Subject: Rack console for our server rooms

Hello,

We fit out small server rooms and need a 1U rackmount console: a pull-out screen, keyboard and touchpad with a built-in switch for eight computers. We expect to buy 2,000 a year.

It goes in 19-inch EIA-310 racks: one unit (44.45 mm) high, 450 mm between the posts, hole columns 465.1 mm apart. The rear posts stand 560 to 700 mm behind the front ones, outer face to outer face. Keep it under 720 mm deep overall and under 14 kg. One technician with a screwdriver must be able to swap it without holding its whole weight.

The screen should be 17-inch class, Full HD, open to at least 95 degrees, stay where it is put, and stand in front of the rack's face. Staff often watch it with the keyboard out of the way. Resting hands press on the front of the keyboard with 80 N. When the keyboard is locked, in use or for shipping, it must take a 100 N push or pull. Allow for 10,000 openings.

Racks are wheeled over 1 in 10 ramps, and nothing may roll out; yet it should open with a pull under 50 N. For shipping, everything must be locked shut.

The computers connect by HDMI and USB-B, and each must start normally while another is selected. Mains is 100 to 240 V through a C14 inlet, under 40 W. Rack air reaches 35 °C, and we don't want a fan.

We are aiming at a works cost of 420 euros. You are a sheet-metal shop with an assembly line, and you told us that you have no welding time free. At this price there is no money for press dies for the steel panels either.

Regards,
Purchasing, server room projects

# The design

**What one rack unit leaves us**

The rack gives 44.45 mm of height and 450 mm between posts. I make the ears 43.8 mm high and put the side walls' outer faces 438 mm apart, which leaves 6 mm a side for whatever carries the rear.

Three load cases matter:
- Hands on the extended keyboard, 80 N.
- A 100 N push or pull on the locked keyboard, 50 N a side.
- The ramp. Even if the whole 12 kg console rolled, it would pull 12 × 9.81 × 0.1 = 12 N.

**Screen up, keyboard away**

| Question | Chosen | Rejected, and why |
|---|---|---|
| Drawers | Two tiers, screen over keyboard | One drawer: the keyboard can't go home while the screen is up |
| Slides | Upright pair for the screen, flat pair under the keyboard | Two uprights stacked: 2 × 27 = 54 mm high. Four side by side leave 434 − 38 = 396 mm; the screen module is 398 |
| Switch electronics | Fixed box at the rear | Under the keyboard: that tier is 14.7 mm high, and 16 computer cables would travel with it |
| Rear support | Rails on the rear posts, sliding in sleeves | Bolted extension ears: someone must hold 12 kg while they are screwed up |
| Stowed catch | Sprung pins in the lid's front corners | Hand-worked sliders: more moulded parts, and both hands needed |
| Moving cables | Folding two-link arms | A loose loop: it would sag into the 4.5 mm gap between the tiers |

**How far each tier travels**

The hinge axis lies 355 mm behind the ears' face. Opened to 105 degrees, the lid leans back about 101.5 mm from its axis at the caps. A travel of 460 mm puts the axis 105 mm in front, so the lid clears the face by 3.5 mm, or 1.5 mm after the lock's 2 mm of play. The keyboard travels 360 mm, which brings the port keys just in front of the open screen's lower edge.

The lid weighs about 2.9 kg with its centre about 170 mm from the axis: 2.9 × 9.81 × 0.17 = 4.8 N m. Two bought 3.5 N m friction hinges hold it at any angle.

**Hands on a long overhang**

With the keyboard out, the middle of the palm rest is about 346 mm in front of the first ball, and the ball rows are 145 mm long. With 40 N a side, the front balls carry 40 × (346 + 145) / 145 = 135 N and the rear ones pull with 95 N. A 4 mm steel clamp therefore backs the tray's 1 mm wing at each slide's rear end. Under the keys, an aluminium plate stands on the tray's floor.

**Catches, locks and the ramp**

Each stow pin has a nose of 2 mm radius in a slot 2.4 mm wide, so it meets the edge at 37 degrees. Its spring gives 5.05 N/mm × 2.5 mm = 12.6 N. Two pins hold 2 × 12.6 × tan 37° = 19 N before friction, against 12 N on the ramp. With friction I estimate a pull of 30 N.

Two plates on the keyboard deck stand behind the screen carrier's front wall, so the keyboard can't leave alone. One M3 screw in the rear wall reaches the carrier and locks both tiers for shipping. The lid is tied down: a releasable nylon tie, 4.8 mm wide and packed with the console, goes through both handles, which sit one above the other. Even with the console upside down, the lid pulls there with only 4.8 / 0.38 = 13 N; such a tie is made for about 220 N. It isn't in the model yet.

Right out, a spring leaf on each side holds the screen and a flat latch on each side holds the keyboard, all against the same two steel blocks. A push on the keyboard turns its latches further into engagement. At 50 N the lever sees about 56 MPa beside its pivot hole.

**Cables that fold**

The links are 280 mm long with a 28 mm crank, about 281 mm between pivots. Two reach 562 mm; the display needs 516. The crank keeps the looms on a 21 mm radius, over four times the thickest cable's 5 mm.

**Eight computers that must always start**

Each port is to have its own screen-data memory, powered by its computer, and its own keyboard and mouse emulator. Every computer then sees a screen and a keyboard, selected or not. The model shows the switch board bare: this circuit and the sockets aren't in it yet. Only one keyboard link, one video cable, a 12 V lead and an earth wire for each tier run from the fixed box to the moving tiers.

**Making it without welds or press dies**

At 2,000 a year, punching or laser cutting, then bending where the part isn't flat, suits every sheet part. Clinched studs, nuts and standoffs replace welds. The panels need open corners, one bend radius per thickness and holes clear of the bends.

| Pieces | Material | Process |
|---|---|---|
| Lid shell, bezel, tray, deck, rear box, cover | 1 mm DC01 steel | Turret punch, bend, powder coat |
| Carrier | 2 mm DC01 | The same |
| Side frames, rear brackets | 2 mm S235 steel | Laser, bend, powder coat |
| Sleeves, menu panel, hinge covers | 1 mm DC01 | The same |
| Links, arm brackets, linking plates | 1.5 mm DC01 | The same |
| Latches | 1.5 mm DC01 | Laser, zinc plate |
| Keyboard and touchpad plates | 1.5 mm 5052 aluminium | Laser, left bare; the keyboard's is bent |
| Lock leaves | 0.8 mm stainless spring steel | Laser, form |
| Lock blocks, wing clamps | S235 bar | Saw, drill, tap, blacken |
| Stow pins | Free-cutting steel | Turn, nickel plate |
| Springs | Spring steel | Coil |
| Handles | Zinc | Die cast, drill, tap, coat; one shape for both tiers |
| Caps, buttons; rollers | ABS; acetal | Injection mould, with draft |
| Key pads | Silicone | Compression mould |
| Palm rest, port overlay; gasket | Polycarbonate; foam | Steel-rule die |
| Boards | FR-4 | Etch, place, reflow |

Bought: slides, hinges, screen module, scaler, keyboard, touchpad, 12 V 25 W supply, inlet, switches and fasteners.

**Order of assembly**

1. Press the clinch parts into the sheets.
2. Join the side frames, with sleeves and slides, to the rear box. Fill the box, and close it once the looms are plugged in.
3. Build the keyboard tier, slide it in and screw it to its slides from below.
4. Build the lid, join it to the carrier, and screw the carrier to its slides through holes in the frames.
5. Fit the lock blocks last, then slide in the rear brackets to check their fit, and take them out again for packing.

**Check against the brief**

| Target | Verdict |
|---|---|
| One unit; 450 mm; hole columns | Met: 43.8 mm; 447.2 mm over the sleeves; 465.1 mm |
| Rear posts 560 to 700 mm | Met: 549 to 705 mm |
| Under 720 mm deep | Met for the console: 646 mm, handle to parked shipping screw. The rear brackets follow the posts; at 700 mm they end 734 mm behind the handle's front. Question to the buyer: is that acceptable, given that only posts less than 686 mm apart keep the whole under 720 mm? |
| Under 14 kg | About 12 kg; to be weighed |
| Swap by one person | Missed: the rails carry the rear for at least the first 167 mm of the draw; after that the technician holds all 12 kg. The rails must grow until the console's centre of mass rests on a lift table at the rack's face before the sleeves run off; their length and sag are to be worked out, and the buyer must say whether such a table is at hand. The longer rails aren't in the model below yet, and they hold up its release. The shipping screw, done up first, has a cross recess for the technician's screwdriver; a socket head like the other screws' would need a 2 mm hex key |
| 17-inch class, Full HD; 95 degrees | Met: 17.3 inch, 1920 × 1080; 105 degrees |
| Stays where put | Met on hinge rating: 7 against 4.8 N m. Tolerance and wear may take no more than 31% of it; to be measured over the 10,000 openings |
| In front of the rack's face | Met at 95 degrees, by over 60 mm. At the full 105 degrees only 1.5 mm is left, which a quarter of a degree too much in the hinge stop uses up; to be tested. Before release the hinges' stop must move to an angle between 95 and 105 degrees |
| Screen up, keyboard away | Met: the keyboard slides its 360 mm home while the screen stays 460 mm out |
| 80 N hands; 100 N push or pull | To be tested, slides and clinched pivots above all |
| 10,000 openings | To be tested |
| 1 in 10 ramp | Met: 19 against 12 N |
| Pull under 50 N | Estimated 30 N; to be tested |
| Locked for shipping | Met for both tiers with the rear screw done up. Not shown yet for the lid: the tie through the handles, which is to hold it, must be added to the model before release. Without the tie, only the stow pins and hinge friction would keep the lid down out of a rack. The rear brackets slide freely there, so they must be packed apart |
| Eight computers by HDMI and USB-B, each starting unselected | Not shown yet: the rear wall has eight openings for each kind of socket, but the board's circuit and sockets must be designed before release; to be tested |
| 100 to 240 V, C14, under 40 W | Inlet and voltage met; about 25 W, to be measured |
| 35 °C without a fan | To be tested; vents in the box's front and rear walls |
| 420 euros | Not costed; this must be done before release. Bought slides and modules, no press dies and sprung pins serve it |
| No welding, no press dies for panels | Met |

Weak spots I accept:
- On slopes much steeper than the ramp, only the shipping screw holds the tiers.
- That screw also runs in the rear wall's thread, so tightening it doesn't draw the carrier tight.
- Leaned fully back, the screen can touch equipment that sticks out of the unit above.
- Copy-protected video is not shown.
- Nothing is sealed against dust or water.

design.py (build123d, millimetres) builds the pieces and their assembly, and ends with product, the parts list, where each made piece names the folder of its shop programs. Its other words: bodies: what moves as one, the first standing still; joins: how the copies of a body hold; joints: a tree, each at 0 in the pose drawn; stops: copies that meet at the end of a range; loops: pins that close a linkage; followers: pushed along until they touch; springs: their two ends; cables: drawn only; order: each copy with the way it comes from, and how far; show: about six seconds of the product at work; stands: false if it is held, hung or bolted down; mounted: what a wall, door or bench holds; limbs: a latch, tab or flap that bends as part of its piece; carries: the load of its use; yearly: how many are made in a year; spec: the ratings, loads, sizes and flows of such a product; aside: pushed off its place meanwhile; tools: tool points with their payload. Part 1 of 3:

FILE: design.py
"""1U dual-rail LCD console with an 8-port KVM switch. The large panels have the rack's datum as their origin: middle, face of the ears, underside."""
from functools import cache
from math import radians, sqrt, tan

from build123d import *


SIDES = (1, -1)                                   # right, left
RIGHT, BACK, UP = Vector(1, 0, 0), Vector(0, 1, 0), Vector(0, 0, 1)
CUT, BASE, HANG = Mode.SUBTRACT, (Align.CENTER, Align.CENTER, Align.MIN), (Align.CENTER, Align.CENTER, Align.MAX)
T, FRAME_T, CARRIER_T, LATCH_T, LINK_T, PLATE_T, LEAF_T = 1, 2, 2, 1.5, 1.5, 1.5, 0.8   # sheet; inside radii are one thickness but for the leaf's
BEND, GAP, WASHER_T, PCB_T = 2 * T, 0.1, 0.8, 1.6
NEST = 0.25                                       # room a side between nested painted panels
CLEAR = {3: 3.4, 4: 4.5}                          # clearance holes
SEAT, NUT_SEAT, STUD_D = {3: 4.2, 4: 7.1}, {3: 4.2, 4: 5.4}, 4   # holes for clinch standoffs, nuts and studs
TOOTHED = {3: (6, 3.2, 0.4), 4: (8, 4.3, 0.5)}    # DIN 6797 washers: they bite through the paint, bond the panels and lock the screws
COLLAR_H, ACCESS_D = 1.1, 9
CORNER = BEND + 0.5                               # end flanges stop this short, so the brake's punch clears the collars

# Side frames; the ears are rack 19 1U (EIA-310)
HEIGHT, WIDTH, COLUMNS, SLOT_PITCH, EAR_SLOT, EAR_R = 43.8, 482.6, 465.1, 15.875, (9.4, 6.4), 2
WALL_X, NECK_H, NECK_Y, LEDGE_X, LEDGE_Y, REAR = 217, 39, 16, 172, 19, 610
OUT_X = WALL_X + FRAME_T
BLOCK, BLOCK_Z, BLOCK_PITCH = (6, 10, 32), 23, 20
MOUNT_DEPTH, MOUNT_RANGE, RAIL_L, RAIL_H, RAIL_Z, RAIL_PLAY = 607, (549, 705), 320, 21, 12.5, 0.3
SLEEVE_L, SLEEVE_H, SLEEVE_LIP, SLEEVE_PITCH = 160, 25, 7, 130
SLEEVE_Y, RAIL_X = MOUNT_RANGE[0] - SLEEVE_L / 2, OUT_X + T + RAIL_PLAY

# Ball slides, 22 inch upright and 20 inch flat; places along them count from their front end
UPRIGHT_L, FLAT_L, SLIDE_T, SLIDE_WEB, UPRIGHT_W, FLAT_W, UPRIGHT_Z, FLAT_X = 559, 508, 9.5, 1.2, 27, 35.3, 30, 186
SLIDE_Y = NECK_Y + BLOCK[1]
DISPLAY_TRAVEL, KEYBOARD_TRAVEL, LOCK_PLAY = 460, 360, 2
WALL_HOLES, LEDGE_HOLES, CARRIER_HOLES, TRAY_HOLES, WING_HOLES = (20, 150, 510), (20, 150, 485), (475, 545), (50, 370), (440, 456)

# Both tiers
FRONT, TIER_X = -8, 206
CAP_X, CAP_PROUD, CAP_BEVEL, CAP_END, CAP_WALL, DRAFT = (199.3, 216.3), 2.5, 2, 15.3, 1.5, 0.6
HANDLE_PITCH, HANDLE_DRILL, HANDLE_TAP, LOWER_HANDLE_Z = 101, 7, 5.8, 8.5   # its screws
HANDLE_ROWS = [((58.5, 0), (46, 0), 6.2), ((54.5, 7.5), (45, 4.5), 6.4), ((44, 14.5), (39.5, 10), 7.8),
               ((23, 20), (21.5, 15), 9.8), ((0, 22), (0, 17), 10.5)]   # outer and inner point of the bow, and its height
KEY_D, KEY_PLAY, KEY_PITCH, MAT_W, MAT_H = 7, 0.6, 23, 14, 3

# Display tier
LID_BOTTOM, LID_TOP, LID_SCREW_YS = 21, 43.4, (90, 180)   # side screws
LID_Z = (LID_BOTTOM + LID_TOP) / 2
AXIS_Y, AXIS_Z, OPEN = 355, 36, 105               # right out, the open lid stays in front of the rack's face
LID_END, STRIP_Y, COVER_X, COVER_W, COVER_PITCH = AXIS_Y + 7, 335, 155, 77, 48
BEZEL_X, COVER_SCREW_Z, NOTCH_XS, NOTCH_Y = TIER_X - T - NEST, 29.5, (193.5, 201.5), AXIS_Y - 8
HINGE_T, HINGE_W, HINGE_POST, LID_ARM_YS, LID_ARM_Z, CARRIER_ARM_YS = 4, 12, 8, (276, 320), 35, (388, 432)
STOP_ANGLE, STOP_RS, STOP_T = 25, (7, 14), 5      # the hinge's stop lug, below and behind the axis when shut
SCREEN, SCREEN_Y, LCD, LCD_TABS = (384, 217), 165, (398, 233, 5.8), (340, 244)   # module and tabs
MENU_X, MENU_Y, MENU_BOARD, MENU_BOARD_X, MENU_POST_XS = -32, 347, (134, 20), -18, (-79, -32, 19)   # board and posts
MENU_KEYS = {MENU_X + (k - 1.5) * KEY_PITCH: KEY_D for k in range(4)} | {36: 4.5}   # x: diameter; the small one is the power key
CARRIER_X, CARRIER_Y, CARRIER_END, CARRIER_BOTTOM = WALL_X - SLIDE_T, AXIS_Y + 12.5, 580, 21.5
GUSSET_X, TAIL_X, TAIL_Y, TRANSIT_X, TRANSIT_STROKE, TRANSIT_L = 160, 192, 602, 197, 4, 10
SCALER, SCALER_Y, LOOM_X, LOOM_Z, SWITCH_X, SWITCH_Z, SWITCH_RANGE = (100, 64), 418, 70, 31, -60, 26.5, (-1.5, 2)
LEAF_Y, LEAF_W, LEAF_PITCH, LEAF_ROOT, LEAF_RISE, LEAF_R, TONGUE, TONGUE_TAPER = 397, 14, 7, 5, 5, 3.5, (6, 16), 8
PIN_Y, PIN_D, PIN_FLANGE, PIN_NOSE, PIN_TAIL, PIN_STROKE, DETENT_D, DETENT_H = 10, 4, (6, 1.5), 3.2, (3.5, 10), 1.1, 2.4, 5
PIN_X = WALL_X + (PIN_D - sqrt(PIN_D**2 - DETENT_D**2)) / 2 - PIN_NOSE   # face of the flange, with the nose in its detent
PIN_SPRING = dict(wire=0.7, outer=5.6, active_coils=4, free_length=9.2, fitted_length=round(PIN_X - PIN_FLANGE[1] - TIER_X, 2))

# Keyboard tier
TRAY_BOTTOM, DECK_TOP, DECK_END, TRAY_END, WELL_X, WING_X = 1.8, 16.5, 455, 490, 167, 203.5
DECK_Z, WING_Z = (TRAY_BOTTOM + DECK_TOP) / 2, FRAME_T + SLIDE_T
DIMPLE_D, DIMPLE_H, DIMPLE_X, DIMPLE_YS = 8, 1.7, 92, (10, 400)
KEY_WINDOW, KEYS_Y, KEY_UNIT, KEY_ROW, KEY_TABS = (331, 117), 139.5, (17.3, 20), 14.5, (240, 138)   # tabs
RIB_L, RIB_H, RIB_R, RIB_POST_XS, RIB_YS = 310, 3.7, 3, (-96, 0, 96), [KEYS_Y + s * KEY_TABS[1] / 2 for s in SIDES]
WING_CLAMP = (35, 30, 4)
KEY_PLATE, KEY_LEG_X, PAD_PLATE, PAD_POST_PITCH, PAD_PLATE_Y = (328, 119), 110, (96, 44), (86, 32), 42
MODULE_Z, KEY_BASE = DECK_TOP - 3, 0.8             # keyboard and touchpad hang on standoffs 3 long
KEY_ROWS = [[1.25, 1, 1, 1, 4.75] + [1] * 6 + [2, 1], [2.25] + [1] * 10 + [1.75] + [1] * 4, [1.75] + [1] * 11 + [2.25, 1, 1, 1],
            [1.5] + [1] * 12 + [1.5, 1, 1, 1], [1] * 13 + [2] + [1] * 4, [1] * 19]   # key widths, from the space bar back
PAD, PAD_AT, PALM, PALM_Y, OVERLAY, OVERLAY_Y = (68, 54), (-51, 48), (344, 75), 41.5, (334, 46), 229
PORT_Y, PORT_LAMP_Y, PORT_BOARD, PORT_POST_XS, PORT_POST_Y = 232, 242, (210, 36), (-98, 0, 98), 221   # board and posts
PIPE_D = 2.8
PORT_XS = [(k - 3.5) * KEY_PITCH for k in range(8)]
USB_X, USB_HOLE, LAMP_X, LAMP_Z = 119.7, (14.6, 7.2), 159.6, 9.5
USB_Z = 9.8
FRONT_BOARD, FRONT_BOARD_AT, FRONT_POST_XS, FRONT_POST_Y = (60, 52), (134, 19.5), (109, 159), 18
ROLLER_X, ROLLER_Y, ROLLER_D, ROLLER_W, AXLE = 196, 14, 15, 5, (4, 10)
ROLLER_WINDOW, AXLE_SLOT = (ROLLER_W + 0.6, ROLLER_D + 0.6), (AXLE[1] + 0.4, 3.6)
ROLLER_Z = WING_Z + T + sqrt(AXLE[0]**2 - AXLE_SLOT[1]**2) / 2   # the axle lies in a slot that is narrower than itself
LATCH_X, BUTTON_Y, BUTTON, PEG_D, PEG_PITCH = 190, 146, (10, 20, 5), 3, 26   # pegs
PIVOT_Y, HOOK_X, LATCH_SWING, BUTTON_STROKE, LATCH_SPRING_Y = 260, 214, 2.08, 4.5, 176
SIDE_TAB_X, SIDE_TAB_Y, SIDE_TAB_W, SPRING_POST_X = 210.3, 305, 20, 195
HOOK_Y = NECK_Y - LOCK_PLAY + KEYBOARD_TRAVEL
LATCH_SPRING = dict(wire=0.4, outer=2.6, active_coils=16, free_length=16, fitted_length=13)
LATCH_SEAT_X = SPRING_POST_X - SEAT[3] / 2 - LATCH_SPRING["fitted_length"]
LINKING_X, LINKING_Y, LINKING_HOLES = 177, CARRIER_Y + CARRIER_T + 1.5, ((-6, 12), (6, 12))

# Cable arms and rear box
ARM_XS, ARM_YS, LINK_L, LINK_W, ARM_HOLES = (145, 95), (467, 523), 280, 14, ((-7, 15), (7, 15))   # keyboard, display
LINK_BACK, LINK_H, FLANGE_XS, TIE_XS, TIE_Y, CABLE_Y = 11, 9, (15, LINK_L - 32), (70, 215), 2, 7
BUSH, ARM_SPACER, CRANK, ARM_STEP = (12, 5.8), 3, (ARM_YS[1] - ARM_YS[0]) / 2, LINK_T + WASHER_T
LOOP_R = CRANK - CABLE_Y                          # the looms' least radius: over 4 x their 5 mm
BOX_X, BOX_Y, BOX_STUD_X, BOX_STUD_YS, BOX_SCREW_Y, BOX_SCREW_Z = 190, 536, 181, (548, 570), 598, 33
TOP_SCREW_XS, TOP_SCREW_Z, BOX_LOOM_Z = (-176, -114, -18, 76, 178), 36.5, 18.5
BOX_LOOM_XS, BOX_WINDOW, CARRIER_WINDOW = [x + LOOP_R for x in ARM_XS], (14, 22), (32, 9)   # the looms' plugs pass these
INLET_X, INLET_Z, INLET_HOLE, INLET_PITCH, ROCKER_X, ROCKER_HOLE = -141, 22.5, (27.5, 31.6), 36, -176, (19.2, 12.9)
SUPPLY, SUPPLY_X, SUPPLY_Z, SUPPLY_PITCH, EARTH_AT = (78, 28, 51), -67, 28, 66, (-150, 552)   # it hangs on the front wall
KVM_BOARD, KVM_AT, KVM_POST = (284, 67), (45, 575), 5
KVM_Z = FRAME_T + KVM_POST + PCB_T
HDMI_XS = [-83 + 34.5 * k for k in range(8)]
USB_B_XS = [x + 17.4 for x in HDMI_XS]
KVM_HOLES = [(x, 547) for x in (-91, 22, 168)] + [(x, 584) for x in (-92, *USB_B_XS[1::2])]
KVM_PLUGS = {"supply": (-14, 552), "keyboard": (143, 553), "video": (62, 552), "display power": (88, 546)}
FRONT_PLUGS, PORT_PLUG, MENU_PLUG = {"touchpad": 111, "keyboard": 123, "port": 135, "link": 152}, (60, 222), (-9, MENU_Y)
VENT_D, VENT_PITCH = 4.5, 7


def facing(way, points):
    return [Plane(point, z_dir=way).location for point in points]


def on_sides(x, points):
    """Places on the right, then on the left, that face outward; points are (y, z)."""
    return [Pos(s * x, y, z) * Rot(0, s * 90, 0) for s in SIDES for y, z in points]


def lifted(places, by):
    return [place * Pos(0, 0, by) for place in places]


def behind(places, depth):
    """On the far face of a stack that deep, facing the other way."""
    return [place * Pos(0, 0, -depth) * Rot(180, 0, 0) for place in places]


def grid(size, centre):
    return [(centre[0] + a * size[0] / 2, centre[1] + b * size[1] / 2) for a in SIDES for b in SIDES]


def posts(way, z, points):
    """Clinch standoffs: the sheet's far face is at z, and they stand toward way."""
    return facing(way, [(x, y, z) for x, y in points])


# Where things are fastened: a screw's place lies under its head, a standoff's or stud's on the sheet's far face
UPRIGHTS = [Pos(s * WALL_X, SLIDE_Y, UPRIGHT_Z) * Rot(0, -s * 90, 0) for s in SIDES]
FLATS = [Pos(s * FLAT_X, SLIDE_Y, FRAME_T) for s in SIDES]
WALL_SCREWS, LEDGE_NUTS = ([slide * Pos(0, y, SLIDE_WEB) for slide in pair for y in ys] for pair, ys in ((UPRIGHTS, WALL_HOLES), (FLATS, LEDGE_HOLES)))
CARRIER_SCREWS, TRAY_SCREWS, WING_SCREWS = ([slide * Pos(0, y, SLIDE_T - SLIDE_WEB) * Rot(180, 0, 0) for slide in pair for y in ys]
                                            for pair, ys in ((UPRIGHTS, CARRIER_HOLES), (FLATS, TRAY_HOLES), (FLATS, WING_HOLES)))
BLOCK_SCREWS = on_sides(OUT_X, [(NECK_Y + BLOCK[1] / 2, BLOCK_Z + s * BLOCK_PITCH / 2) for s in SIDES])
BOX_SCREWS = on_sides(OUT_X, [(BOX_SCREW_Y, BOX_SCREW_Z)])
BOX_STUDS = posts(UP, 0, [(s * BOX_STUD_X, y) for s in SIDES for y in BOX_STUD_YS])
SLEEVES = on_sides(OUT_X, [(SLEEVE_Y, RAIL_Z)])
SLEEVE_STUDS = behind([sleeve * Pos(0, s * SLEEVE_PITCH / 2, T) for sleeve in SLEEVES for s in SIDES], 0)
TRANSIT = Pos(TRANSIT_X, REAR, UPRIGHT_Z) * Rot(-90, 0, 0)
LID_SCREWS = on_sides(TIER_X, [(y, LID_Z) for y in LID_SCREW_YS])
UPPER_CAPS, LOWER_CAPS = on_sides(TIER_X, [(0, LID_Z)]), on_sides(TIER_X, [(0, DECK_Z)])
PIN_GUIDES = on_sides(TIER_X, [(PIN_Y, LID_Z)])
UPPER_HANDLE_SCREWS, LOWER_HANDLE_SCREWS = (facing(BACK, [(s * HANDLE_PITCH / 2, FRONT + T, z) for s in SIDES]) for z in (LID_Z, LOWER_HANDLE_Z))
LID_ARM_SCREWS = on_sides(TIER_X, [(y, LID_ARM_Z) for y in LID_ARM_YS])
CARRIER_POSTS = behind(on_sides(CARRIER_X, [(y, UPRIGHT_Z) for y in CARRIER_ARM_YS]), 0)
COVER_SCREWS = facing(BACK, [(s * COVER_X + a * COVER_PITCH / 2, LID_END + T, COVER_SCREW_Z) for s in SIDES for a in SIDES])
PANEL_SCREWS = facing(BACK, [(s * 100, LID_END + T, COVER_SCREW_Z) for s in SIDES])
LCD_POSTS = posts(UP, LID_BOTTOM, grid(LCD_TABS, (0, SCREEN_Y)))
MENU_POSTS = posts(UP, LID_BOTTOM, [(x, MENU_Y) for x in MENU_POST_XS])
SCALER_POSTS = posts(-UP, LID_TOP, grid((SCALER[0] - 8, SCALER[1] - 8), (0, SCALER_Y)))
LEAF_SCREWS = on_sides(CARRIER_X + LEAF_T, [(LEAF_Y, UPRIGHT_Z + s * LEAF_PITCH / 2) for s in SIDES])
DECK_POSTS = posts(-UP, DECK_TOP, [(s * DIMPLE_X, y) for s in SIDES for y in DIMPLE_YS])
RIB_POSTS = posts(-UP, DECK_TOP, [(x, y) for x in RIB_POST_XS for y in RIB_YS])
KEYBOARD_POSTS = posts(-UP, DECK_TOP, grid(KEY_TABS, (0, KEYS_Y)))
PAD_POSTS = posts(-UP, DECK_TOP, grid(PAD_POST_PITCH, (PAD_AT[0], PAD_PLATE_Y)))
PORT_POSTS = posts(-UP, DECK_TOP, [(x, PORT_POST_Y) for x in PORT_POST_XS])
FRONT_POSTS = posts(-UP, DECK_TOP, [(x, FRONT_POST_Y) for x in FRONT_POST_XS])
LATCH_POSTS = posts(UP, WING_Z, [(s * LATCH_X, PIVOT_Y) for s in SIDES])
SPRING_POSTS = posts(UP, WING_Z, [(s * SPRING_POST_X, LATCH_SPRING_Y) for s in SIDES])
LINKING_SCREWS = facing(UP, [(s * LINKING_X + x, LINKING_Y + y, DECK_TOP + LATCH_T) for s in SIDES for x, y in LINKING_HOLES])
KVM_POSTS = posts(UP, FRAME_T, KVM_HOLES)
SUPPLY_SCREWS = facing(-BACK, [(SUPPLY_X + s * SUPPLY_PITCH / 2, BOX_Y, SUPPLY_Z) for s in SIDES])
INLET_SCREWS = facing(BACK, [(INLET_X + s * INLET_PITCH / 2, REAR + 3, INLET_Z) for s in SIDES])
TOP_SCREWS = facing(-BACK, [(x, BOX_Y, TOP_SCREW_Z) for x in TOP_SCREW_XS]) + facing(BACK, [(x, REAR, TOP_SCREW_Z) for x in TOP_SCREW_XS])
GROMMETS = [Pos(x, BOX_Y, BOX_LOOM_Z) * Rot(-90, 0, 0) for x in BOX_LOOM_XS]
CARRIER_GROMMET = Pos(LOOM_X, CARRIER_Y, LOOM_Z) * Rot(-90, 0, 0)

# Earth wires run from a stud on the rear box to studs in tray, carrier and lid; each lug points along its place's y
BONDS = {"Rear box": Pos(BOX_X - T, 560, 12) * Rot(0, 90, 180), "Tray": Pos(125, 430, TRAY_BOTTOM) * Rot(0, 0, -90),
         "Carrier": Pos(75, 400, LID_TOP) * Rot(0, 180, 90), "Lid shell": Pos(95, 320, LID_TOP) * Rot(0, 180, -90)}
BOND_SEATS = [stud * Pos(0, 0, CARRIER_T if sheet == "Carrier" else T) for sheet, stud in BONDS.items()]

# Each cable arm has a stud link and a plain link, which lies on it at the elbow. The display's arm hangs upside down, with its plain link in front
ARMS = [Pos(ARM_XS[0], ARM_YS[0], TRAY_BOTTOM + T) * Rot(0, 0, 180), Pos(ARM_XS[1], ARM_YS[0], LID_TOP - CARRIER_T) * Rot(0, 180, 0)]
FRONT_LINKS = lifted(ARMS, ARM_SPACER)
REAR_LINKS = [Pos(0, 2 * CRANK) * link * Pos(0, 0, s * ARM_STEP) for link, s in zip(FRONT_LINKS, SIDES)]
STUD_LINKS, PLAIN_LINKS = [FRONT_LINKS[0], REAR_LINKS[1]], [REAR_LINKS[0], FRONT_LINKS[1]]
ELBOWS = [link * Pos(LINK_L, CRANK) for link in PLAIN_LINKS]
ARM_BRACKETS = [link * Pos(0, 0, -ARM_STEP) * Rot(0, 0, turn) for link, turn in zip(REAR_LINKS, (180, 0))]
TRAY_PIVOT, CARRIER_PIVOT = ARMS[0] * Pos(0, 0, -T), ARMS[1] * Pos(0, 0, -CARRIER_T)
ARM_SEATS = FRONT_LINKS + ELBOWS + REAR_LINKS
ARM_SCREWS = [bracket * Pos(x, BOX_Y - ARM_YS[1] - LINK_T, z) * Rot(90, 0, 0) for bracket in ARM_BRACKETS for x, z in ARM_HOLES]


# Features, added to the part that is being built
def bent(plane, points, t, span, radius=None):
    """A bent strip: one face follows the points, the metal lies to their left, and it runs over span along the plane's normal."""
    turns = [(Vector(b) - Vector(a)).cross(Vector(c) - Vector(b)).Z for a, b, c in zip(points, points[1:], points[2:])]
    with BuildSketch(plane.offset(span[0])) as section:
        with BuildLine():
            FilletPolyline(*points, radius=[(radius or t) + t * (turn > 0) for turn in turns])
            offset(amount=t, side=Side.LEFT)
        make_face()
    extrude(section.sketch, span[1] - span[0], dir=plane.z_dir)


def block(xs, ys, zs, mode=Mode.ADD):
    with Locations((min(xs), min(ys), min(zs))):
        Box(*(abs(b - a) for a, b in (xs, ys, zs)), align=Align.MIN, mode=mode)


def holes(places, d, depth=3):
    with Locations(*places):
        Hole(d / 2, depth)


def windows(places, size):
    with Locations(*places):
        Box(*size, 2 * BEND, mode=CUT)


def collars(places, d):
    """Tapped collars, drawn in behind the face."""
    with Locations(*lifted(places, -T)):
        Cylinder((d + T) / 2, COLLAR_H, align=HANG)
    holes(places, d, T + COLLAR_H)


def ear(front, start):
    """Rack slots and outer corners of an ear that lies from y = front."""
    with BuildSketch(Plane.XZ.offset(-front)) as scrap:
        with Locations((WIDTH / 2, HEIGHT / 2)):
            Rectangle(2 * (WIDTH / 2 - start), HEIGHT)
        with Locations((0, HEIGHT / 2)):
            RectangleRounded(WIDTH, HEIGHT, EAR_R, mode=CUT)
        with Locations((COLUMNS / 2, HEIGHT / 2)), GridLocations(0, SLOT_PITCH, 1, 3):
            SlotOverall(*EAR_SLOT)
    extrude(scrap.sketch, -FRAME_T, mode=CUT)


def handed(part, side):
    return part.part if side > 0 else mirror(part.part, Plane.YZ)


def on_wall(x, y, z):
    return Pos(x, y, z) * Rot(-90, 0, 0)

# The fixed frame
def make_side_frame(side=1):
    step, root = (HEIGHT - NECK_H) / 2, 2 * FRAME_T
    with BuildPart() as frame:
        bent(Plane.XY, [(WALL_X, REAR), (WALL_X, 0), (WIDTH / 2, 0)], FRAME_T, (0, HEIGHT))
        ear(0, WALL_X + root)
        for edge, way in ((0, 1), (HEIGHT, -1)):  # the ear tapers to its neck through the bend
            for outward, depth in ((-BACK, 0), (-BACK - RIGHT, step), (-RIGHT, step)):
                with BuildSketch(Plane((WALL_X + root, root, edge), x_dir=outward, z_dir=outward.cross(UP))):
                    with Locations((root, way * (depth - step))):
                        Rectangle(1.75 * root, 2 * step)
            loft(ruled=True, mode=CUT)
            block((WALL_X, OUT_X), (root, REAR), (edge, edge + way * step), CUT)
        block((WALL_X, OUT_X), (NECK_Y, LEDGE_Y), (0, root + 1), CUT)   # bend relief
        block((WALL_X, OUT_X), (LEDGE_Y, REAR), (0, root), CUT)
        bent(Plane.XZ, [(LEDGE_X, 0), (OUT_X, 0), (OUT_X, HEIGHT - step)], FRAME_T, (-REAR, -LEDGE_Y))
        holes(BLOCK_SCREWS + BOX_SCREWS + SLEEVE_STUDS, CLEAR[4])
        holes(WALL_SCREWS, NUT_SEAT[4], 4)
        holes(LEDGE_NUTS + BOX_STUDS, STUD_D, 4)
        holes(CARRIER_SCREWS + TRAY_SCREWS + WING_SCREWS, ACCESS_D, SLIDE_T + FRAME_T)
        with BuildSketch(Plane.YZ.offset(WALL_X)):                        # the stow pin's detent, upright so that the lid's height doesn't matter
            with Locations((PIN_Y, LID_Z)):
                SlotOverall(DETENT_H, DETENT_D, rotation=90)
        extrude(amount=FRAME_T, mode=CUT)
    return handed(frame, side)


def make_rear_bracket(side=1):
    # Its ear is rack 19 1U. It is screwed to the rear post first and stays there; the console slides on and off its rail
    plate = RAIL_X + 2 * FRAME_T + 1.2
    with BuildPart() as bracket:
        bent(Plane.XY, [(plate, FRAME_T), (RAIL_X, FRAME_T), (RAIL_X, -RAIL_L)], FRAME_T, (RAIL_Z - RAIL_H / 2, RAIL_Z + RAIL_H / 2))
        fillet(bracket.edges().filter_by(Axis.X).group_by(Axis.Y)[0], 9)  # lead-in
        block((plate, WIDTH / 2), (0, FRAME_T), (0, HEIGHT))
        ear(0, plate)
    return handed(bracket, side)


def make_rail_sleeve():
    # Two open hems take the rear bracket's rail
    deep = FRAME_T + 2 * (T + RAIL_PLAY)
    with BuildPart() as sleeve:
        with BuildSketch(Plane.XZ):
            with Locations((0, deep / 2)):
                SlotOverall(SLEEVE_H, deep)
                SlotOverall(SLEEVE_H - 2 * T, deep - 2 * T, mode=CUT)
            with Locations((0, deep)):
                Rectangle(SLEEVE_H - 2 * SLEEVE_LIP, deep, mode=CUT)
        extrude(amount=SLEEVE_L / 2, both=True)
        holes([(0, s * SLEEVE_PITCH / 2) for s in SIDES], STUD_D)
    return sleeve.part


def make_lock_block():
    with BuildPart() as lock:
        Box(*BLOCK)
        holes(facing(RIGHT, [(0, 0, s * BLOCK_PITCH / 2) for s in SIDES]), 4, BLOCK[0])   # tapped M4
    return lock.part


def make_rear_box():
    # It holds the supply and the KVM board. It stands on the ledges between the display's slides, and its rear wall ties the frames together
    top, tab = HEIGHT - GAP, BOX_SCREW_Y - 9
    with BuildPart() as box:
        bent(Plane.XZ, [(-BOX_X, top), (-BOX_X, FRAME_T), (BOX_X, FRAME_T), (BOX_X, top)], T, (BEND - REAR, -BOX_Y - BEND))
        bent(Plane.YZ, [(BOX_Y, top), (BOX_Y, FRAME_T), (REAR, FRAME_T), (REAR, top)], T, (BEND - BOX_X, BOX_X - BEND))
        bent(Plane.XY, [(WALL_X, tab), (WALL_X, REAR), (-WALL_X, REAR), (-WALL_X, tab)], T, (10, top))
        holes(lifted(BOX_SCREWS, -FRAME_T), NUT_SEAT[4])
        holes(BOX_STUDS, CLEAR[4])
        collars(lifted(ARM_SCREWS, -LINK_T) + lifted(INLET_SCREWS, -3) + [TRANSIT], 3)
        holes(TOP_SCREWS + SUPPLY_SCREWS, CLEAR[3])
        holes(KVM_POSTS, SEAT[3])
        holes([Pos(*EARTH_AT, FRAME_T), BONDS["Rear box"]], STUD_D)
        windows(GROMMETS, BOX_WINDOW)
        windows([on_wall(INLET_X, REAR, INLET_Z)], INLET_HOLE)
        windows([on_wall(ROCKER_X, REAR, INLET_Z)], ROCKER_HOLE)
        windows([on_wall(x, REAR, KVM_Z + 3.3) for x in HDMI_XS], (16.4, 8))     # HDMI type A
        windows([on_wall(x, REAR, KVM_Z + 5.6) for x in USB_B_XS], (13.2, 12.6))  # USB type B
        with Locations(on_wall(KVM_AT[0], REAR, 27)), GridLocations(VENT_PITCH, VENT_PITCH, 40, 1):
            Hole(VENT_D / 2, BEND)
        with Locations(on_wall(28, BOX_Y, 20)), GridLocations(VENT_PITCH, VENT_PITCH, 15, 3):
            Hole(VENT_D / 2, BEND)
    return box.part


def make_box_cover():
    x, lip, inset = BOX_X - T - NEST, TOP_SCREW_Z - 5, T + NEST
    front, back = BOX_Y + inset, REAR - inset
    with BuildPart() as cover:
        bent(Plane.YZ, [(back, lip), (back, HEIGHT), (front, HEIGHT), (front, lip)], T, (-x, x))
        for middle, half, edge, inward in ((INLET_X, INLET_PITCH / 2 + 3, back, -1), (SUPPLY_X, SUPPLY[0] / 2 + 1.5, front, 1)):   # no lip at inlet and supply
            ys = (edge, edge + inward * (BEND + T))
            block((middle - half, middle + half), ys, (lip, HEIGHT), CUT)
            block((middle - half + 2, middle + half - 2), ys, (HEIGHT - T, HEIGHT))
        collars(lifted(TOP_SCREWS, -inset), 3)
    return cover.part


def make_arm_link(stud=False):
    # The loom is tied outside its flange; the crank keeps the two flanges a loop's width apart at the elbow
    knee = LINK_L - CRANK + 2
    with BuildPart() as link:
        with BuildSketch():
            SlotCenterPoint((knee / 2, 0), (0, 0), LINK_W)
            SlotCenterPoint(((knee + LINK_L) / 2, CRANK / 2), (knee, 0), LINK_W)
        extrude(amount=LINK_T)
        bent(Plane.YZ, [(0, 0), (LINK_BACK, 0), (LINK_BACK, LINK_H)], LINK_T, FLANGE_XS)
        holes([Pos()], BUSH[1] + 0.2)
        holes([Pos(LINK_L, CRANK)], STUD_D if stud else BUSH[1] + 0.2)
        holes([(x, TIE_Y) for x in TIE_XS], 4)
    return mirror(link.part, Plane.XZ) if stud else link.part


def make_arm_bracket():
    # The fixed end of a cable arm
    wall = BOX_Y - ARM_YS[1]
    with BuildPart() as bracket:
        bent(Plane.YZ, [(-LINK_W / 2, 0), (wall, 0), (wall, 20)], LINK_T, (-12, 12))
        fillet(bracket.edges().filter_by(Axis.Z).group_by(Axis.Y)[0], 6)
        fillet(bracket.edges().filter_by(Axis.Y).group_by(Axis.Z)[-1], 2)
        holes([Pos()], STUD_D)
        holes([on_wall(x, wall, z) for x, z in ARM_HOLES], CLEAR[3])
    return bracket.part


# Pieces of both tiers
def make_handle(tapped=True):
    rows = HANDLE_ROWS + [((-a[0], a[1]), (-b[0], b[1]), h) for a, b, h in HANDLE_ROWS[-2::-1]]
    with BuildPart() as handle:
        for outer, inner, height in rows:
            a, b = Vector(outer[0], -outer[1]), Vector(inner[0], -inner[1])
            with BuildSketch(Plane((a + b) / 2, x_dir=a - b, z_dir=(a - b).cross(UP))):
                with BuildLine():
                    crown = EllipticalCenterArc((0, 0), (a - b).length / 2, height / 2, start_angle=0, arc_size=180)
                    Line(crown @ 1, crown @ 0)
                make_face()
        loft()
        mirror(about=Plane.XY)
        if tapped:
            with Locations(*facing(BACK, [(s * HANDLE_PITCH / 2, 0, 0) for s in SIDES])):
                Cylinder(1.5, HANDLE_TAP, align=HANG, mode=CUT)          # tapped M3
                Cylinder(1.25, HANDLE_DRILL, align=HANG, mode=CUT)
    return handle.part


def make_cap(height, pins=()):
    """A corner cap, with z outward from the tier's side. The upper one houses the stow pin."""
    tip, out, deep, face = CAP_X[0] - TIER_X, CAP_X[1] - TIER_X, CAP_X[1] - TIER_X - CAP_WALL, FRONT - CAP_PROUD
    with BuildPart() as cap:
        with BuildSketch(Plane.XY.offset(tip)) as outline:
            with Locations((0, (face + CAP_END) / 2)):
                Rectangle(height, CAP_END - face)
            chamfer(outline.vertices().group_by(Axis.Y)[0], CAP_BEVEL)
        extrude(amount=out - tip)
        draft(cap.faces().filter_by(Axis.Z, reverse=True), Plane.XY.offset(tip), DRAFT)
        fillet(cap.faces().sort_by(Axis.Z)[-1].edges(), CAP_WALL)
        with BuildSketch(Plane.YZ):                                       # room for the tier's corner; bevel at the tip
            Polygon((FRONT, 0), (FRONT - GAP, tip), (CAP_END, tip), (CAP_END, 0), align=None)
            Polygon((face, tip), (face + CAP_BEVEL, tip), (face, tip + CAP_BEVEL), align=None)
        extrude(amount=height, both=True, mode=CUT)
        with BuildSketch():                                               # cored from the hidden side
            with Locations((0, CAP_END - CAP_WALL)):
                RectangleRounded(height - 2 * CAP_WALL, CAP_END - CAP_WALL - FRONT - GAP, 0.6, align=(Align.CENTER, Align.MAX))
        extrude(amount=deep, taper=DRAFT, mode=CUT)
        with Locations((0, 0), *pins):                                    # bosses
            Cone(4.3, 4.4, deep, align=BASE)
        for at in pins:
            with Locations(at):
                Cone(PIN_FLANGE[0] / 2 + 0.3, PIN_FLANGE[0] / 2 + 0.2, deep, align=BASE, mode=CUT)
        with BuildSketch(Plane.XY.offset(out)):                           # the screw's well
            Circle(3.2)
        extrude(amount=-deep, taper=DRAFT, mode=CUT)
        holes([Pos()], CLEAR[3])
        for at in pins:
            holes([Pos(*at, out)], PIN_D + 0.25)
    return cap.part


def make_upper_cap():
    return make_cap(LID_TOP - LID_BOTTOM + 0.6, [(0, PIN_Y)])


def make_lower_cap():
    return make_cap(DECK_TOP - TRAY_BOTTOM + 0.2)


def make_keypad(keys, height, post_xs=()):
    """Keys on thin webs; a pip under each presses a switch on the board."""
    first, last = min(keys), max(keys)
    with BuildPart() as pad:
        with BuildSketch():
            with Locations(((first + last) / 2, 0)):
                SlotOverall(last - first + MAT_W, MAT_W)
        extrude(amount=MAT_H)
        for x, d in keys.items():
            with Locations((x, 0)):
                Cylinder(d / 2, height, align=BASE)
                Cylinder(5, MAT_H - 0.7, align=BASE, mode=CUT)
                with Locations((0, 0, 1.9)):
                    Cylinder(1.25, 1, align=BASE)
        fillet(pad.edges().group_by(Axis.Z)[-1], 0.8)
        for x in post_xs:
            holes([(x, 0)], SEAT[3] + 0.2)
    return pad.part


def make_menu_keypad():
    return make_keypad(MENU_KEYS, 5.4, MENU_POST_XS[1:])


def make_port_keypad():
    return make_keypad(dict.fromkeys(PORT_XS, KEY_D), 6)


# The display tier
def loom_notch(bottom):
    """The lid's cables pass here, across the hinge axis."""
    block((LOOM_X - 7, LOOM_X + 7), (NOTCH_Y, CARRIER_Y), (bottom, LID_TOP), CUT)


def make_lid_shell():
    with BuildPart() as shell:
        bent(Plane.XZ, [(TIER_X, LID_BOTTOM), (TIER_X, LID_TOP), (-TIER_X, LID_TOP), (-TIER_X, LID_BOTTOM)], T, (BEND - LID_END, -FRONT - BEND))
        bent(Plane.YZ, [(0, LID_TOP), (FRONT, LID_TOP), (FRONT, LID_BOTTOM)], T, (BEND - TIER_X, TIER_X - BEND))
        bent(Plane.YZ, [(LID_END, 24.5), (LID_END, LID_TOP), (STRIP_Y, LID_TOP)], T, (-NOTCH_XS[0], NOTCH_XS[0]))
        for s in SIDES:                                                   # the hinges' fixed arms swing through here
            block([s * x for x in NOTCH_XS], (NOTCH_Y, LID_END), (LID_BOTTOM, LID_TOP), CUT)
        loom_notch(LID_BOTTOM)
        holes(LID_SCREWS + UPPER_CAPS + UPPER_HANDLE_SCREWS, CLEAR[3])
        holes(LID_ARM_SCREWS, CLEAR[4])
        holes(PIN_GUIDES, PIN_TAIL[0] + 0.2)
        holes([BONDS["Lid shell"]], STUD_D)
        collars(lifted(COVER_SCREWS + PANEL_SCREWS, -T), 3)
    return shell.part


def make_bezel():
    x, front, back, top = BEZEL_X, FRONT + T + 0.5, STRIP_Y - 0.5, LID_TOP - BEND - 1
    with BuildPart() as bezel:
        bent(Plane.XZ, [(-x, top), (-x, LID_BOTTOM), (x, LID_BOTTOM), (x, top)], T, (BEND - back, -front - BEND))
        bent(Plane.YZ, [(front, 28), (front, LID_BOTTOM), (back, LID_BOTTOM), (back, 28)], T, (CORNER - x, x - CORNER))
        windows([Pos(0, SCREEN_Y, LID_BOTTOM)], SCREEN)
        holes(LCD_POSTS, SEAT[3])
        holes(LID_ARM_SCREWS + PIN_GUIDES, CLEAR[4])
        collars(lifted(LID_SCREWS + UPPER_CAPS, -T - NEST), 3)
    return bezel.part


def make_gasket():
    # Foam between bezel and screen, squeezed from 1.5 to 1
    with BuildPart() as gasket:
        with BuildSketch():
            RectangleRounded(*LCD[:2], 2)
            RectangleRounded(SCREEN[0] + 2, SCREEN[1] + 2, 1, mode=CUT)
        extrude(amount=1.5)
    return gasket.part


def hinge_strip(width):
    bent(Plane.YZ, [(STRIP_Y, LID_BOTTOM), (LID_END + T, LID_BOTTOM), (LID_END + T, 40)], T, (-width / 2, width / 2))


def make_menu_panel():
    with BuildPart() as panel:
        hinge_strip(2 * COVER_X - COVER_W - 1)
        for x, d in MENU_KEYS.items():
            holes([(x, MENU_Y, LID_BOTTOM)], d + KEY_PLAY)
        holes(MENU_POSTS, SEAT[3])
        holes(PANEL_SCREWS, CLEAR[3])
        loom_notch(26)
    return panel.part


def make_hinge_cover():
    with BuildPart() as cover:
        hinge_strip(COVER_W)
        holes([on_wall(s * COVER_PITCH / 2, LID_END, COVER_SCREW_Z) for s in SIDES], CLEAR[3])
    return cover.part


def make_carrier():
    # It runs on the display slides and bears the hinges and the scaler
    t, x, low = CARRIER_T, CARRIER_X, CARRIER_BOTTOM
    with BuildPart() as carrier:
        bent(Plane.XZ, [(x, low), (x, LID_TOP), (-x, LID_TOP), (-x, low)], t, (-CARRIER_END, -CARRIER_Y - 2 * t))
        bent(Plane.YZ, [(SCALER_Y, LID_TOP), (CARRIER_Y, LID_TOP), (CARRIER_Y, low)], t, (-NOTCH_XS[0], NOTCH_XS[0]))
        bent(Plane.XY, [(x, CARRIER_END), (x, TAIL_Y), (TAIL_X, TAIL_Y)], t, (low, LID_TOP - 2.5 * t))   # tail for the transit screw
        block((-GUSSET_X, GUSSET_X), (TRAY_END, CARRIER_END), (low, LID_TOP), CUT)
        block((-TAIL_X, TAIL_X), (BOX_Y - 4, CARRIER_END), (low, LID_TOP), CUT)
        holes([on_wall(TRANSIT_X, TAIL_Y, UPRIGHT_Z)], 3)                 # tapped M3
        holes(CARRIER_POSTS, SEAT[4])
        holes(SCALER_POSTS, SEAT[3])
        holes([CARRIER_PIVOT, BONDS["Carrier"]], STUD_D)
        windows([CARRIER_GROMMET], CARRIER_WINDOW)
        holes([on_wall(SWITCH_X, CARRIER_Y, SWITCH_Z)], 6.2)
        holes(CARRIER_SCREWS, NUT_SEAT[4], 4)
        holes(LEAF_SCREWS, NUT_SEAT[3])
    return carrier.part


def make_lock_leaf():
    # Its tip springs out in front of the lock block when the display is right out; 60 of it then stands before the ears, for a finger
    tip = NECK_Y - LOCK_PLAY + DISPLAY_TRAVEL - LEAF_Y
    with BuildPart() as leaf:
        bent(Plane.YZ, [(-5, 0), (LEAF_ROOT, 0), (tip, LEAF_RISE)], LEAF_T, (-LEAF_W / 2, LEAF_W / 2), LEAF_R)
        with BuildSketch():                                               # a tongue that passes between the slide's stop tabs
            Polygon((LEAF_W / 2, tip - TONGUE[1] - TONGUE_TAPER), (LEAF_W / 2, tip), (TONGUE[0] / 2, tip), (TONGUE[0] / 2, tip - TONGUE[1]), align=None)
            mirror(about=Plane.YZ)
        extrude(amount=2 * LEAF_RISE, both=True, mode=CUT)
        fillet(leaf.edges().filter_by(Axis.Z).group_by(Axis.Y)[0], 2)
        holes([Pos(s * LEAF_PITCH / 2, 0) for s in SIDES], CLEAR[3])
    return leaf.part

def make_stow_pin():
    # Round nose, flange, and a tail that runs through its spring and is guided in the lid's side; greased
    r, (flange_d, flange_t), (tail_d, tail_l) = PIN_D / 2, PIN_FLANGE, PIN_TAIL
    with BuildPart() as pin:
        with BuildSketch(Plane.XZ):
            with BuildLine():
                Polyline((r, PIN_NOSE - r), (r, 0), (flange_d / 2, 0), (flange_d / 2, -flange_t), (tail_d / 2, -flange_t),
                         (tail_d / 2, -flange_t - tail_l), (0, -flange_t - tail_l), (0, PIN_NOSE))
                RadiusArc((0, PIN_NOSE), (r, PIN_NOSE - r), r)
            make_face()
        revolve(axis=Axis.Z)
    return pin.part


def make_spring(wire, outer, fitted_length, **_):
    with BuildPart() as spring:
        Cylinder(outer / 2, fitted_length, align=BASE)
        Hole(outer / 2 - wire)
    return spring.part


# The keyboard tier
def roller_windows(z, size=ROLLER_WINDOW):
    windows([Pos(s * ROLLER_X, ROLLER_Y, z) for s in SIDES], size)


def make_tray():
    half = [(WELL_X, TRAY_BOTTOM), (WELL_X, WING_Z), (WING_X, WING_Z)]
    dimples = [(p.position.X, p.position.Y, TRAY_BOTTOM) for p in DECK_POSTS]
    with BuildPart() as tray:
        bent(Plane.XZ, [(-x, z) for x, z in half[::-1]] + half, T, (-TRAY_END, -FRONT - T - 0.5))
        for lift, mode in ((T, Mode.ADD), (0, CUT)):                      # dimples and ribs sink the screw heads
            with Locations(*dimples), Locations((0, 0, lift)):
                Cone(DIMPLE_D / 2 + DIMPLE_H, DIMPLE_D / 2, DIMPLE_H, align=BASE, mode=mode)
            for y in RIB_YS:                                              # they carry the deck on both sides of the keys
                for rise, spread in ((0, RIB_H), (RIB_H, 0)):
                    with BuildSketch(Plane((0, y, TRAY_BOTTOM + lift + rise))):
                        RectangleRounded(RIB_L + 2 * spread, DIMPLE_D + 2 * spread, RIB_R + spread)
                loft(mode=mode)
        holes(DECK_POSTS + RIB_POSTS, CLEAR[3], DECK_TOP)
        holes(LATCH_POSTS + SPRING_POSTS, SEAT[3])
        holes([TRAY_PIVOT, BONDS["Tray"]], STUD_D)
        holes(TRAY_SCREWS, NUT_SEAT[4])
        holes(WING_SCREWS, CLEAR[4])
        roller_windows(WING_Z)
        roller_windows(WING_Z, AXLE_SLOT)
    return tray.part


def make_wing_clamp():
    # It holds the tray's wing flat on the slide's rear end against a load on the keyboard
    with BuildPart() as clamp:
        Box(*WING_CLAMP, align=BASE)
        holes([(0, s * (WING_HOLES[1] - WING_HOLES[0]) / 2) for s in SIDES], 4, WING_CLAMP[2])   # tapped M4
    return clamp.part


def make_deck():
    with BuildPart() as deck:
        bent(Plane.XZ, [(TIER_X, 3), (TIER_X, DECK_TOP), (-TIER_X, DECK_TOP), (-TIER_X, 3)], T, (BEND - DECK_END, -FRONT - BEND))
        bent(Plane.YZ, [(DECK_END, 9), (DECK_END, DECK_TOP), (FRONT, DECK_TOP), (FRONT, TRAY_BOTTOM)], T, (CORNER - TIER_X, TIER_X - CORNER))
        for s in SIDES:
            block((s * ARM_XS[0], s * TIER_X), (DECK_END - BEND - T, DECK_END), (0, DECK_TOP), CUT)   # the rear lip leaves room for wings and loom
            for ys in ((HOOK_Y - 22, HOOK_Y + 2), (SIDE_TAB_Y - SIDE_TAB_W / 2 - 2, SIDE_TAB_Y + SIDE_TAB_W / 2 + 2)):   # for the latch's hook and side tab
                block((s * (TIER_X - BEND - T), s * TIER_X), ys, (0, DECK_TOP), CUT)
        windows([Pos(0, KEYS_Y, DECK_TOP)], KEY_WINDOW)
        windows([Pos(*PAD_AT, DECK_TOP)], PAD)
        windows([Pos(s * (LATCH_X + BUTTON_STROKE / 2), BUTTON_Y, DECK_TOP) for s in SIDES], (BUTTON[0] + BUTTON_STROKE + 0.4, BUTTON[1] + 1))
        roller_windows(DECK_TOP)
        windows([on_wall(USB_X, FRONT, USB_Z)], USB_HOLE)
        holes([on_wall(LAMP_X, FRONT, LAMP_Z)], 3.6)
        holes([Pos(x, PORT_Y, DECK_TOP) for x in PORT_XS], KEY_D + KEY_PLAY)
        holes([Pos(x, PORT_LAMP_Y, DECK_TOP) for x in PORT_XS], PIPE_D)
        holes(DECK_POSTS + RIB_POSTS + KEYBOARD_POSTS + PAD_POSTS + PORT_POSTS + FRONT_POSTS, SEAT[3])
        holes(LOWER_HANDLE_SCREWS, CLEAR[3])
        collars(LOWER_CAPS + lifted(LINKING_SCREWS, -LATCH_T), 3)
    return deck.part


def make_keyboard_plate():
    # It backs the whole keyboard and stands on the tray's floor with two legs
    top, floor, y, flat = MODULE_Z - KEY_BASE, TRAY_BOTTOM + T, KEY_PLATE[1] / 2, KEY_PLATE[1] - 4 * PLATE_T
    with BuildPart() as plate:
        with BuildSketch(Plane.XY.offset(top)):
            RectangleRounded(KEY_PLATE[0], flat, 3)
            with GridLocations(KEY_TABS[0], 0, 2, 1):
                RectangleRounded(12, KEY_TABS[1] + 12, 3)
            with GridLocations(*KEY_TABS, 2, 2):
                Circle(CLEAR[3] / 2, mode=CUT)
        extrude(amount=-PLATE_T)
        bent(Plane.YZ, [(y, floor), (y, top), (-y, top), (-y, floor)], PLATE_T, (-KEY_LEG_X, KEY_LEG_X))
    return plate.part


def make_touchpad_plate():
    # It backs the touchpad and its buttons
    with BuildPart() as plate:
        with BuildSketch():
            RectangleRounded(*PAD_PLATE, 3)
            with GridLocations(*PAD_POST_PITCH, 2, 2):
                Circle(CLEAR[3] / 2, mode=CUT)
        extrude(amount=PLATE_T)
    return plate.part


def make_palm_rest():
    with BuildPart() as rest:
        with BuildSketch():
            RectangleRounded(*PALM, 5)
            with Locations((PAD_AT[0], PAD_AT[1] - PALM_Y)):
                RectangleRounded(*PAD, 1, mode=CUT)
        extrude(amount=T)
    return rest.part


def make_port_overlay():
    with BuildPart() as overlay:
        with BuildSketch():
            RectangleRounded(*OVERLAY, 3)
        extrude(amount=T)
        holes([(x, PORT_Y - OVERLAY_Y) for x in PORT_XS], KEY_D + KEY_PLAY)
        holes([(x, PORT_LAMP_Y - OVERLAY_Y) for x in PORT_XS], PIPE_D + 0.2)
    return overlay.part


def make_latch():
    # A lever about its pivot. In front: the button, and a window that holds the spring against a post. Behind: a side tab that frees it under a shut lid, and the ramped hook
    button, hook, tip, pocket, tab = BUTTON_Y - PIVOT_Y, HOOK_Y - PIVOT_Y, HOOK_X - LATCH_X, LATCH_SPRING_Y - PIVOT_Y, SIDE_TAB_Y - PIVOT_Y
    seat, post = LATCH_SEAT_X - LATCH_X, SPRING_POST_X + SEAT[3] / 2 - LATCH_X
    with BuildPart() as latch:
        with BuildSketch() as outline:
            Polygon((-5, button - 18), (5, button - 18), (5, hook - 20), (tip - 6, hook - 16), (tip, hook - 3), (tip, hook), (-5, hook), align=None)
            with Locations(((seat + post) / 2, pocket)):
                Rectangle(post - seat + 7, 13)
            with Locations((0, tab)):
                Rectangle(SIDE_TAB_X - LATCH_X, SIDE_TAB_W, align=(Align.MIN, Align.CENTER))
            fillet(outline.vertices(), 1)
            with Locations((seat, pocket)):
                Rectangle(LATCH_SPRING["fitted_length"], 3, align=(Align.MIN, Align.CENTER), mode=CUT)
            with Locations((post - 4, pocket)):
                SlotOverall(8, SEAT[3] + 0.6, mode=CUT)
        extrude(amount=LATCH_T)
        holes([Pos()], CLEAR[4])
        holes([(0, button + s * PEG_PITCH / 2) for s in SIDES], PEG_D + 0.2)
    return latch.part


def make_release_button():
    """Its pegs stand in the latch, and its flange is caught under the deck."""
    with BuildPart() as button:
        with BuildSketch():
            RectangleRounded(BUTTON[0] + 6, PEG_PITCH + 6, 2)
        extrude(amount=1.15)
        with BuildSketch():
            RectangleRounded(BUTTON[0] + 0.4, BUTTON[1] + 0.4, 1.5)
        extrude(amount=BUTTON[2] - 0.5, taper=1)
        with BuildSketch():
            RectangleRounded(BUTTON[0] - 2.4, BUTTON[1] - 2.4, 0.6)
        extrude(amount=BUTTON[2] - 1.9, taper=1, mode=CUT)
        with BuildSketch(Plane.XY.offset(BUTTON[2] - 0.5)):               # grip ribs
            with GridLocations(3, 0, 3, 1):
                SlotOverall(BUTTON[1] - 4, 1.4, rotation=90)
        extrude(amount=0.5, taper=20)
        with GridLocations(0, PEG_PITCH, 1, 2):
            Cylinder(PEG_D / 2, LATCH_T - 0.2, align=HANG)
    return button.part


def make_roller():
    # It turns on a steel pin, which the deck keeps in its seat in the tray's wing
    r, w, bore = ROLLER_D / 2, ROLLER_W / 2, AXLE[0] / 2 + 0.1
    with BuildPart() as roller:
        with BuildSketch(Plane.XZ):
            Polygon((bore, 0), (r, 0), (r - 0.05, w), (r - 1.5, w), (r - 1.7, 1), (bore + 1.7, 1), (bore + 1.5, w), (bore, w), align=None)
            mirror(about=Plane.XZ)
        revolve(axis=Axis.Z)
    return roller.part


def make_linking_plate():
    # It stands behind the carrier's front wall, so the keyboard can't come out alone
    with BuildPart() as plate:
        bent(Plane.YZ, [(0, 10.5), (0, 0), (18, 0)], LATCH_T, (-11, 11))
        fillet(plate.edges().filter_by(Axis.Z).group_by(Axis.Y)[-1] + plate.edges().filter_by(Axis.Y).group_by(Axis.Z)[-1], 2)
        holes(LINKING_HOLES, CLEAR[3])
    return plate.part


# Circuit boards, each about its middle, parts on top
MENU_PLACE = Pos(MENU_BOARD_X, MENU_Y, LID_BOTTOM + T + MAT_H + PCB_T) * Rot(180, 0, 0)
PORT_PLACE = Pos(0, PORT_Y, DECK_TOP - T - MAT_H - PCB_T)
FRONT_PLACE = Pos(*FRONT_BOARD_AT, DECK_TOP - 10 - PCB_T)
KVM_PLACE = Pos(*KVM_AT, KVM_Z - PCB_T)


def make_board(size, place, standoffs):
    with BuildPart() as board:
        with BuildSketch():
            RectangleRounded(*size, 1)
            with Locations(*[tuple((place.inverse() * post).position)[:2] for post in standoffs]):
                Circle(1.6, mode=CUT)
        extrude(amount=PCB_T)
    return board.part


def make_menu_board():
    return make_board(MENU_BOARD, MENU_PLACE, MENU_POSTS)


def make_port_board():
    return make_board(PORT_BOARD, PORT_PLACE, PORT_POSTS)


def make_front_board():
    return make_board(FRONT_BOARD, FRONT_PLACE, FRONT_POSTS)


def make_kvm_board():
    return make_board(KVM_BOARD, KVM_PLACE, KVM_POSTS)


# Bought units, by their outsides
def slide_tabs(ys, zs):
    for s in SIDES:
        block((s * 4.7, s * 6.1), ys, zs)


def make_outer_member(length, width, travel, screws, access):
    deep, end = SLIDE_T - SLIDE_WEB, length - SLIDE_WEB
    with BuildPart() as member:
        with BuildSketch(Plane.XZ):
            with Locations((0, deep / 2)):
                SlotOverall(width, deep)
                SlotOverall(width - 2 * SLIDE_WEB, deep - 2 * SLIDE_WEB, mode=CUT)
            with Locations((0, deep)):
                Rectangle(width - 11, deep, mode=CUT)
        extrude(amount=-length)
        block((5.5 - width / 2, width / 2 - 5.5), (end, length), (0, deep))   # home stop
        slide_tabs((end - travel - 5, end - travel - 2), (0, 3.4))             # stop of the stroke
        holes([(0, y) for y in screws], CLEAR[4])
        holes([(0, y) for y in access], ACCESS_D)
    return member.part


def make_inner_member(length, width, travel, screws, access, start):
    x, end, web = width / 2 - 6, length - SLIDE_WEB, SLIDE_T - SLIDE_WEB
    with BuildPart() as member:
        block((-x, x), (start, end), (2.6, SLIDE_T))
        block((SLIDE_WEB - x, x - SLIDE_WEB), (start, end), (0, web), CUT)
        with BuildSketch(Plane.XZ.offset(-end)):
            with Locations((0, web / 2)), GridLocations(width - web, 0, 2, 1):
                Circle(web / 2 - SLIDE_WEB - 0.05)
        extrude(amount=end - travel - 2)
        slide_tabs((end - 2, end), (1.8, SLIDE_T))
        holes([(0, y, SLIDE_T) for y in screws], CLEAR[4])
        holes([(0, y, SLIDE_T) for y in access], 11.5)
    return member.part


def make_hinge_housing(side):
    # Its barrel holds the spring plates; its arm is screwed to the carrier's side
    x, end, low, high = CARRIER_X - HINGE_POST, CARRIER_ARM_YS[1] + 7, UPRIGHT_Z - HINGE_W / 2, UPRIGHT_Z + HINGE_W / 2
    with BuildPart() as hinge:
        with BuildSketch(Plane.YZ.offset(x)):
            Polygon((AXIS_Y, AXIS_Z), (AXIS_Y + (AXIS_Z - low) / tan(radians(STOP_ANGLE)), low), (end, low), (end, high), (AXIS_Y + 26, high),
                    (AXIS_Y + 12, AXIS_Z + 5), (AXIS_Y - 10, AXIS_Z + 5), (AXIS_Y - 10, AXIS_Z - 1.5), (AXIS_Y, AXIS_Z - 1.5), align=None)
        extrude(amount=-HINGE_T)
        with Locations(Pos(x, AXIS_Y, AXIS_Z) * Rot(0, 90, 0)):
            Cylinder(5, 28, align=HANG)
            Hole(3, 28)
        with Locations(Pos(0, AXIS_Y, AXIS_Z) * Rot(-STOP_ANGLE - OPEN, 0, 0)):   # the open stop
            block((x - HINGE_T, x), (2, STOP_RS[1]), (-STOP_T - 6, -STOP_T))
        holes(lifted(CARRIER_POSTS, HINGE_POST), CLEAR[4], HINGE_T)
    return handed(hinge, side)


def make_hinge_shaft(side):
    # Its arm takes the lid's side screws
    x, low, high = BEZEL_X - T, LID_ARM_Z - HINGE_W / 2, LID_ARM_Z + HINGE_W / 2
    with BuildPart() as hinge:
        block((x - HINGE_T, x), (LID_ARM_YS[0] - 7, AXIS_Y), (low, high))
        with Locations(Pos(x, AXIS_Y, AXIS_Z) * Rot(0, 90, 0)):
            Cylinder(5, HINGE_T, align=HANG)
            Cylinder(3, 32, align=HANG)
        with Locations(Pos(0, AXIS_Y, AXIS_Z) * Rot(-STOP_ANGLE, 0, 0)):   # its lug lies under the fixed arm when the lid is shut
            block((x - HINGE_T, x), (0, STOP_RS[1]), (-STOP_T, 4))
            block((CARRIER_X - HINGE_POST - HINGE_T, x), STOP_RS, (-STOP_T, 0))
        holes(LID_ARM_SCREWS, 4, 8)
    return handed(hinge, side)
